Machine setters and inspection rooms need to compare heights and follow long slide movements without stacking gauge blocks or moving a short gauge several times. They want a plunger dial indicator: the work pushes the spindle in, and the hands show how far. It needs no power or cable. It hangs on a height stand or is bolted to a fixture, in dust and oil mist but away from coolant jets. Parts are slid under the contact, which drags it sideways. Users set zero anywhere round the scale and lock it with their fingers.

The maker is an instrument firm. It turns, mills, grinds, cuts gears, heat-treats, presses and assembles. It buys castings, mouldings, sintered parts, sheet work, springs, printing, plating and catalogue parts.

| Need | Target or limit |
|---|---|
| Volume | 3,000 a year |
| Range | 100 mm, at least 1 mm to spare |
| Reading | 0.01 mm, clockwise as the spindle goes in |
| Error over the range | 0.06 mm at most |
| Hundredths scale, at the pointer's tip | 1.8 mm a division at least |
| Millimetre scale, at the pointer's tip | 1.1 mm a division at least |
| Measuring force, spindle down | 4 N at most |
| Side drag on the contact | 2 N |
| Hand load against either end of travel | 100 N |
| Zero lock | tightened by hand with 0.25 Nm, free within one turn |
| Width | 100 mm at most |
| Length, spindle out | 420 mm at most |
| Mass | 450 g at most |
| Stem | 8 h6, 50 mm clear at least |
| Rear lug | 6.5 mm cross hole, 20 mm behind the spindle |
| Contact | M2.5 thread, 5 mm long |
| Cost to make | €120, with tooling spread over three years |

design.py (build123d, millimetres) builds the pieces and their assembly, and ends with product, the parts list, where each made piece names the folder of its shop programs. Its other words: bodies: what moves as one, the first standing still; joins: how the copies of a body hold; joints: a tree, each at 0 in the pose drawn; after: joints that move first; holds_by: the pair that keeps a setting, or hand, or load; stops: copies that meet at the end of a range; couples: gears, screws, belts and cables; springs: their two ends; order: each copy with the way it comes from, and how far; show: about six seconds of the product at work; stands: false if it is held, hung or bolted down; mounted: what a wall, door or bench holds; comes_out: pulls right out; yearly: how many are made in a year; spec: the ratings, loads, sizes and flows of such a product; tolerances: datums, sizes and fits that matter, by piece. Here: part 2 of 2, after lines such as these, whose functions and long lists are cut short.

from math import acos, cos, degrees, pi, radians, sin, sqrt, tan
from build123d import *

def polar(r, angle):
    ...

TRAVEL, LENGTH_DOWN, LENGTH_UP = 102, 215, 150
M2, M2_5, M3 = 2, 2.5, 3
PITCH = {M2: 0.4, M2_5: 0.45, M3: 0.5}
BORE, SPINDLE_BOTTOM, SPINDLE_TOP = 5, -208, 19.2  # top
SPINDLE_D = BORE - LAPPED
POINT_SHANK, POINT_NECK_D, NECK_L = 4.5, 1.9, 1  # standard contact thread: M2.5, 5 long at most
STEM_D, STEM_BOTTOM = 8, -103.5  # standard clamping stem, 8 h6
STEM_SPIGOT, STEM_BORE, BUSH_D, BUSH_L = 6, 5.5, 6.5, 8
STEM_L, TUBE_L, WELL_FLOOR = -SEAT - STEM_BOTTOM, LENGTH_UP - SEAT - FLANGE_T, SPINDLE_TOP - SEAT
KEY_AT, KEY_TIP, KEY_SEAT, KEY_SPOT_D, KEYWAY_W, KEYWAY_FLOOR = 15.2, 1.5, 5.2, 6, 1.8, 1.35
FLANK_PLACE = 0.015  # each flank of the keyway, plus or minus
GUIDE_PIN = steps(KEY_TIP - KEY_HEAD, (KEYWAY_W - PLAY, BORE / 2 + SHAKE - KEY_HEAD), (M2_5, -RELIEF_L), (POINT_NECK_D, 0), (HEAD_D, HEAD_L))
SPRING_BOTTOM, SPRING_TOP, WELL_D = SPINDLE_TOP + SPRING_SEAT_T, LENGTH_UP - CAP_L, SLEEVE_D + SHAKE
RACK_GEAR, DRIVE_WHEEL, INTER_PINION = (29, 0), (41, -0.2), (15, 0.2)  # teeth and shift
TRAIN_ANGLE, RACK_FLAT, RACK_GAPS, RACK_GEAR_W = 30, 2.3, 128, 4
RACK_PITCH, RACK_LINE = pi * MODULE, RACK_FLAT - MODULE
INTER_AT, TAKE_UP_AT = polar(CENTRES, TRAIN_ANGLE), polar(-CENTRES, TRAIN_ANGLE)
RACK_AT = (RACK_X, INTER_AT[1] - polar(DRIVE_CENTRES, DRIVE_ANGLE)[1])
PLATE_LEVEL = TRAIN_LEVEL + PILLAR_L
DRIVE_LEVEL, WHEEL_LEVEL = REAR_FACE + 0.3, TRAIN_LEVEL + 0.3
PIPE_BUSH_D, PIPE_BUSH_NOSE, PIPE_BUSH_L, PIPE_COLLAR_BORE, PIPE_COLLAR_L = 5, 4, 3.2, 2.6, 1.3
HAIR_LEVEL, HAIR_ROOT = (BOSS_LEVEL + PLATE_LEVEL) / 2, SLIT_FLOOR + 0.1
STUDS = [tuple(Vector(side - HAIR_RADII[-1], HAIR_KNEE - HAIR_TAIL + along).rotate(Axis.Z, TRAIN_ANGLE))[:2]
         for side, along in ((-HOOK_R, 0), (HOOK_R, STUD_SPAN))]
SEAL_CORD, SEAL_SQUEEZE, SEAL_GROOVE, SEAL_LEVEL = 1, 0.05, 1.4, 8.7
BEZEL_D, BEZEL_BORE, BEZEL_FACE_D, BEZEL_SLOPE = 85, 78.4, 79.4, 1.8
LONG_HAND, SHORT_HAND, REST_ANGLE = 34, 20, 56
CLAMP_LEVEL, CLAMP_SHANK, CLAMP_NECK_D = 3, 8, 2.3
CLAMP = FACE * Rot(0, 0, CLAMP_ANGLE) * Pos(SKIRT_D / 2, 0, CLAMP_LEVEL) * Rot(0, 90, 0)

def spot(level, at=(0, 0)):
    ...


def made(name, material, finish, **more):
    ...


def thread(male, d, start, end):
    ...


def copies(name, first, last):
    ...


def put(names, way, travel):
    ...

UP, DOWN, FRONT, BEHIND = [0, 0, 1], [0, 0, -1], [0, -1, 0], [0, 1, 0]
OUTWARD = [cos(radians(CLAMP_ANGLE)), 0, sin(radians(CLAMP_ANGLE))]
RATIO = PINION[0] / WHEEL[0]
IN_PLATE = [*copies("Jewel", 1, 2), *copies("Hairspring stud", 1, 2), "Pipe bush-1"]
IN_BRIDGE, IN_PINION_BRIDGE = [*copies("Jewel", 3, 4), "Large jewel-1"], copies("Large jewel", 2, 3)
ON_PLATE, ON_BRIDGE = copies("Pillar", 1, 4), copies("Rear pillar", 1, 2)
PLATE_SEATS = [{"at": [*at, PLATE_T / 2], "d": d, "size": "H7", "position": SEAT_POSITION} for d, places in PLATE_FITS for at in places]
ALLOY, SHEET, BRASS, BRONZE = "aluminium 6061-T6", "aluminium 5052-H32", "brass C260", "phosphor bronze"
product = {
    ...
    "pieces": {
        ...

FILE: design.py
        **made("Inner dial", SHEET, "#d4d5d9 paint"),
        **made("Outer dial", SHEET, "#d4d5d9 paint"),
        **made("Short hub", BRASS, "black paint", set=True),
        **made("Long hub", BRASS, "black paint", set=True),
        **made("Short hand", SHEET, "black paint"),
        **made("Long hand", SHEET, "black paint"),

        **made("Bezel", ALLOY, "black anodised"),
        **made("Dial ring", ALLOY, "anodised aluminium"),
        **made("Crystal", "acrylic", "clear"),
        **made("Clamp shoe", "stainless steel 303", "stainless steel"),

        **made("Clamp screw", "brass C360", "nickel", threads=[thread(True, M3, -NECK_L, -CLAMP_SHANK)]),
        "Contact ball": {"bought": "BALL 3", "finish": "blackened steel"},
        "Jewel": {"bought": "ruby hole jewel in brass setting 3.02 x 1 x 1.5", "material": "ruby", "finish": "#a01830 plastic", "grams": 0.06},
        "Large jewel": {"bought": "ruby hole jewel in brass setting 4.02 x 1.5 x 1.5", "material": "ruby", "finish": "#a01830 plastic", "grams": 0.1},
        "Bezel seal": {"bought": "ORING 72x1"},  # stretched a little into its groove
        "Crystal seal": {"bought": "ORING 77x1.5"},
        "Dial pin": {"bought": "ISO2338 1x4"},
        "Shoe pin": {"bought": "ISO2338 1.5x5"},
        "Hairspring stud": {"bought": "ISO2338 2x4"},
        "Bridge screw": {"bought": "ISO7045 M2x4"},
        "Plate screw": {"bought": "ISO7045 M2x6"},
        "Dial screw": {"bought": "ISO10642 M2x4"},
        "Back screw": {"bought": "ISO10642 M2.5x6"},
    },
    "tolerances": {
        "Main plate": {"datums": [[PIPE_BUSH_D, 0, 0], *[seat["at"] for seat in PLATE_SEATS[:2]]], "features": PLATE_SEATS},
        "Spindle": {"features": [{"at": [0, 0, STEM_BOTTOM - BUSH_L], "d": SPINDLE_D, "size": "h6"},
                                 *[{"at": [side * KEYWAY_W / 2, (KEYWAY_FLOOR + BORE / 2) / 2, 0], "place": FLANK_PLACE} for side in (-1, 1)]]},
        "Guide pin": {"features": [{"at": [0, 0, sum(GUIDE_PIN[0][1:]) / 2], "d": GUIDE_PIN[0][0], "size": "h7"}]},
        "Upper guide": {"features": [{"at": [0, 0, WELL_FLOOR - 1], "d": BORE, "size": "H6"}]},
    },
    "bodies": {
        "case": ["Case-1"],
        "spindle": ["Spindle-1", "Contact point-1", "Contact ball-1", "Spring seat-1", "Buffer-1", "Top screw-1"],
        "rack arbor": ["Rack gear-1", "Drive wheel-1"],
        "intermediate arbor": ["Intermediate pinion-1", "Wheel-1"],
        "centre arbor": ["Centre pinion-1", "Long hub-1", "Long hand-1"],
        "take-up arbor": ["Take-up pinion-1", "Wheel-2"],
        "counter": ["Counter pipe-1", "Pipe collar-1", "Counter wheel-1", "Short hub-1", "Short hand-1"],
        "bezel": ["Bezel-1", "Dial pin-1", "Outer dial-1", "Dial ring-1", "Crystal seal-1", "Crystal-1"],
        "clamp": ["Clamp screw-1"],
    },
    "joins": [
        *[[a, b, "press"] for b, names in {
            "Case-1": ["Stem-1", "Upper guide-1", "Shoe pin-1"],
            "Stem-1": ["Stem bush-1"],
            "Guard tube-1": ["Tube cap-1"],
            "Tube cap-1": ["Buffer-2"],
            "Main plate-1": IN_PLATE,
            "Bridge-1": IN_BRIDGE,
            "Pinion bridge-1": IN_PINION_BRIDGE,
            "Rack gear-1": ["Drive wheel-1"],
            "Intermediate pinion-1": ["Wheel-1"],
            "Take-up pinion-1": ["Wheel-2"],
            "Centre pinion-1": ["Long hub-1"],
            "Counter pipe-1": ["Counter wheel-1", "Pipe collar-1", "Short hub-1"],
            "Bezel-1": ["Dial pin-1"],
            "Crystal seal-1": ["Crystal-1"],
        }.items() for a in names],
        *[[name, "Main plate-1", "stake"] for name in ON_PLATE],
        *[[name, "Bridge-1", "stake"] for name in ON_BRIDGE],
        ["Top screw-1", "Spindle-1", "glue"],  # thread locker
        ["Contact ball-1", "Contact point-1", "crimp"],
        ["Long hub-1", "Long hand-1", "stake"],
        ["Short hub-1", "Short hand-1", "stake"],
    ],
    "joints": [
        {"name": "stroke", "type": "slide", "on": "case", "moves": "spindle", "at": spot(0), "axis": UP, "range": [0, TRAVEL]},
        {"name": "rack gear", "type": "hinge", "on": "case", "moves": "rack arbor", "at": spot(0, RACK_AT), "axis": FRONT},
        {"name": "intermediate", "type": "hinge", "on": "case", "moves": "intermediate arbor", "at": spot(WHEEL_LEVEL, INTER_AT), "axis": FRONT},
        {"name": "long hand", "type": "hinge", "on": "case", "moves": "centre arbor", "at": spot(WHEEL_LEVEL), "axis": FRONT},
        {"name": "take-up", "type": "hinge", "on": "case", "moves": "take-up arbor", "at": spot(WHEEL_LEVEL, TAKE_UP_AT), "axis": FRONT},
        {"name": "short hand", "type": "hinge", "on": "case", "moves": "counter", "at": spot(PLATE_LEVEL), "axis": FRONT},
        {"name": "clamp", "type": "screw", "on": "case", "moves": "clamp", "at": list(CLAMP.position), "axis": OUTWARD,
         "pitch": PITCH[M3], "range": [0, 3960], "comes_out": True},
        {"name": "zero", "type": "hinge", "on": "case", "moves": "bezel", "at": spot(SEAL_LEVEL), "axis": FRONT,
         "after": {"clamp": 180}, "holds_by": ["Clamp shoe-1", "Bezel-1"]},
    ],
    "stops": [
        {"joint": "stroke", "at": 0, "between": ["Spring seat-1", "Upper guide-1"]},
        {"joint": "stroke", "at": TRAVEL, "between": ["Top screw-1", "Buffer-2"]},
    ],
    "couples": [
        {"follows": "rack gear", "drive": "stroke", "ratio": -360 / (RACK_GEAR[0] * RACK_PITCH), "between": ["Rack gear-1", "Spindle-1"]},
        {"follows": "intermediate", "drive": "rack gear", "ratio": -DRIVE_WHEEL[0] / INTER_PINION[0], "between": ["Intermediate pinion-1", "Drive wheel-1"]},
        {"follows": "long hand", "drive": "intermediate", "ratio": -1 / RATIO, "between": ["Centre pinion-1", "Wheel-1"]},
        {"follows": "take-up", "drive": "long hand", "ratio": -RATIO, "between": ["Wheel-2", "Centre pinion-1"]},
        {"follows": "short hand", "drive": "take-up", "ratio": -RATIO, "between": ["Counter wheel-1", "Take-up pinion-1"]},
    ],
    "springs": [
        {"copy": "Return spring-1", "from": ["case", spot(0, (0, SPRING_TOP))], "to": ["spindle", spot(0, (0, SPRING_BOTTOM))]},
        # The preload holds the inner leg in the pipe's slit, and the coils close up as it winds
        {"copy": "Hairspring-1", "from": ["counter", spot(HAIR_LEVEL, polar(HAIR_ROOT, TRAIN_ANGLE))], "to": ["case", spot(HAIR_LEVEL, STUDS[0])]},
    ],
    "order": [
        {"put": ["Case-1"]},
        {"group": "stem", "steps": [{"put": ["Stem-1"]}, put("Stem bush-1", DOWN, 12)]},
        put("@stem", DOWN, 15),
        put("Upper guide-1", UP, 15),  # guide and stem bush are then lapped in line
        put("Shoe pin-1", OUTWARD, 5),
        put("Bezel seal-1", FRONT, 8),  # stretched over the register
        {"group": "bezel", "steps": [{"put": ["Bezel-1"]}, put("Dial pin-1", DOWN, 6)]},
        put("@bezel", FRONT, 8),
        {"group": "movement", "steps": [
            {"put": ["Main plate-1"]},
            put(ON_PLATE, BEHIND, 5),
            put(IN_PLATE, BEHIND, 6),
            {"group": "counter", "steps": [{"put": ["Counter pipe-1"]}, put("Hairspring-1", BEHIND, 6), put("Counter wheel-1", BEHIND, 5)]},
            put("@counter", BEHIND, 15),  # the hairspring is laid in its slit and over its studs with tweezers
            put("Pipe collar-1", FRONT, 5),
            {"group": "take-up", "steps": [{"put": ["Take-up pinion-1"]}, put("Wheel-2", BEHIND, 6)]},
            put("@take-up", BEHIND, 12),
            {"group": "intermediate", "steps": [{"put": ["Intermediate pinion-1"]}, put("Wheel-1", FRONT, 10)]},
            put("@intermediate", BEHIND, 12),
            put("Centre pinion-1", BEHIND, 25),
            {"group": "bridge", "steps": [{"put": ["Bridge-1"]}, put(ON_BRIDGE, BEHIND, 5), put(IN_BRIDGE, BEHIND, 5)]},
            put("@bridge", BEHIND, 12),
            put(copies("Bridge screw", 1, 4), BEHIND, 12),
            {"group": "rack arbor", "steps": [{"put": ["Rack gear-1"]}, put("Drive wheel-1", BEHIND, 6)]},
            put("@rack arbor", BEHIND, 15),  # turned by hand until its teeth drop into mesh
            {"group": "pinion bridge", "steps": [{"put": ["Pinion bridge-1"]}, put(IN_PINION_BRIDGE, FRONT, 5)]},
            put("@pinion bridge", BEHIND, 10),
            put(copies("Bridge screw", 5, 6), BEHIND, 10),  # the finished movement is wound up, and pegged until the rack is in mesh
        ]},
        put("@movement", FRONT, 30),
        put(copies("Plate screw", 1, 3), FRONT, 15),  # tightened only when the rack's mesh has been set
        {"group": "spindle", "steps": [{"put": ["Contact point-1"]}, put("Contact ball-1", DOWN, 5), put("Spindle-1", UP, 10)]},
        put("@spindle", DOWN, 130),  # its last 15 mm turn the train, and complete the hairspring's one turn of preload
        put("Guide washer-1", BEHIND, 8),
        put("Guide pin-1", BEHIND, 8),
        {"group": "top screw", "steps": [{"put": ["Top screw-1"]}, put("Buffer-1", DOWN, 14), put("Spring seat-1", DOWN, 8)]},
        put("@top screw", UP, 35),
        put("Spring sleeve-1", UP, 30),
        put("Return spring-1", UP, 130),
        {"group": "guard", "steps": [{"put": ["Tube cap-1"]}, put("Buffer-2", DOWN, 5), put("Guard tube-1", DOWN, 25)]},
        put("@guard", UP, 115),
        put("Inner dial-1", FRONT, 10),
        put(copies("Dial screw", 1, 2), FRONT, 12),
        put("Outer dial-1", FRONT, 10),
        put("Dial ring-1", FRONT, 10),
        {"group": "short hand", "steps": [{"put": ["Short hand-1"]}, put("Short hub-1", BEHIND, 3)]},
        put("@short hand", FRONT, 10),
        {"group": "long hand", "steps": [{"put": ["Long hand-1"]}, put("Long hub-1", BEHIND, 3)]},
        put("@long hand", FRONT, 10),
        put("Crystal-1", FRONT, 10),
        put("Crystal seal-1", FRONT, 5),  # tucked into its groove over the crystal's bevel
        put("Lug back-1", BEHIND, 10),
        put(copies("Back screw", 1, 4), BEHIND, 12),
        put("Clamp shoe-1", OUTWARD, 10),
        put("Clamp screw-1", OUTWARD, 12),
    ],
    "show": [
        {"move": {"clamp": 180}, "seconds": 0.4},
        {"move": {"zero": REST_ANGLE}, "seconds": 0.7},
        {"move": {"clamp": 0}, "seconds": 0.4},
        {"move": {"stroke": 2}, "seconds": 1.5, "steady": True},
        {"move": {"stroke": 100}, "seconds": 2},
        {"move": {"stroke": 0}, "seconds": 1.5},
    ],
    "stands": False,
    "mounted": ["Stem-1"],
    "spec": {
        "size": [BEZEL_D, None, LENGTH_DOWN + LENGTH_UP],
        "mates": [["Spindle-1", "M2.5"]],
        "work": [{"drive": "stroke", "by": "finger", "out": "long hand", "travel": 360 * TRAVEL}],
        "loads": [
            {"joint": "stroke", "newtons": 100},  # a hand against the stops
            {"joint": "clamp", "newton_metres": 0.25},  # finger and thumb on the knob
        ],
    },
}
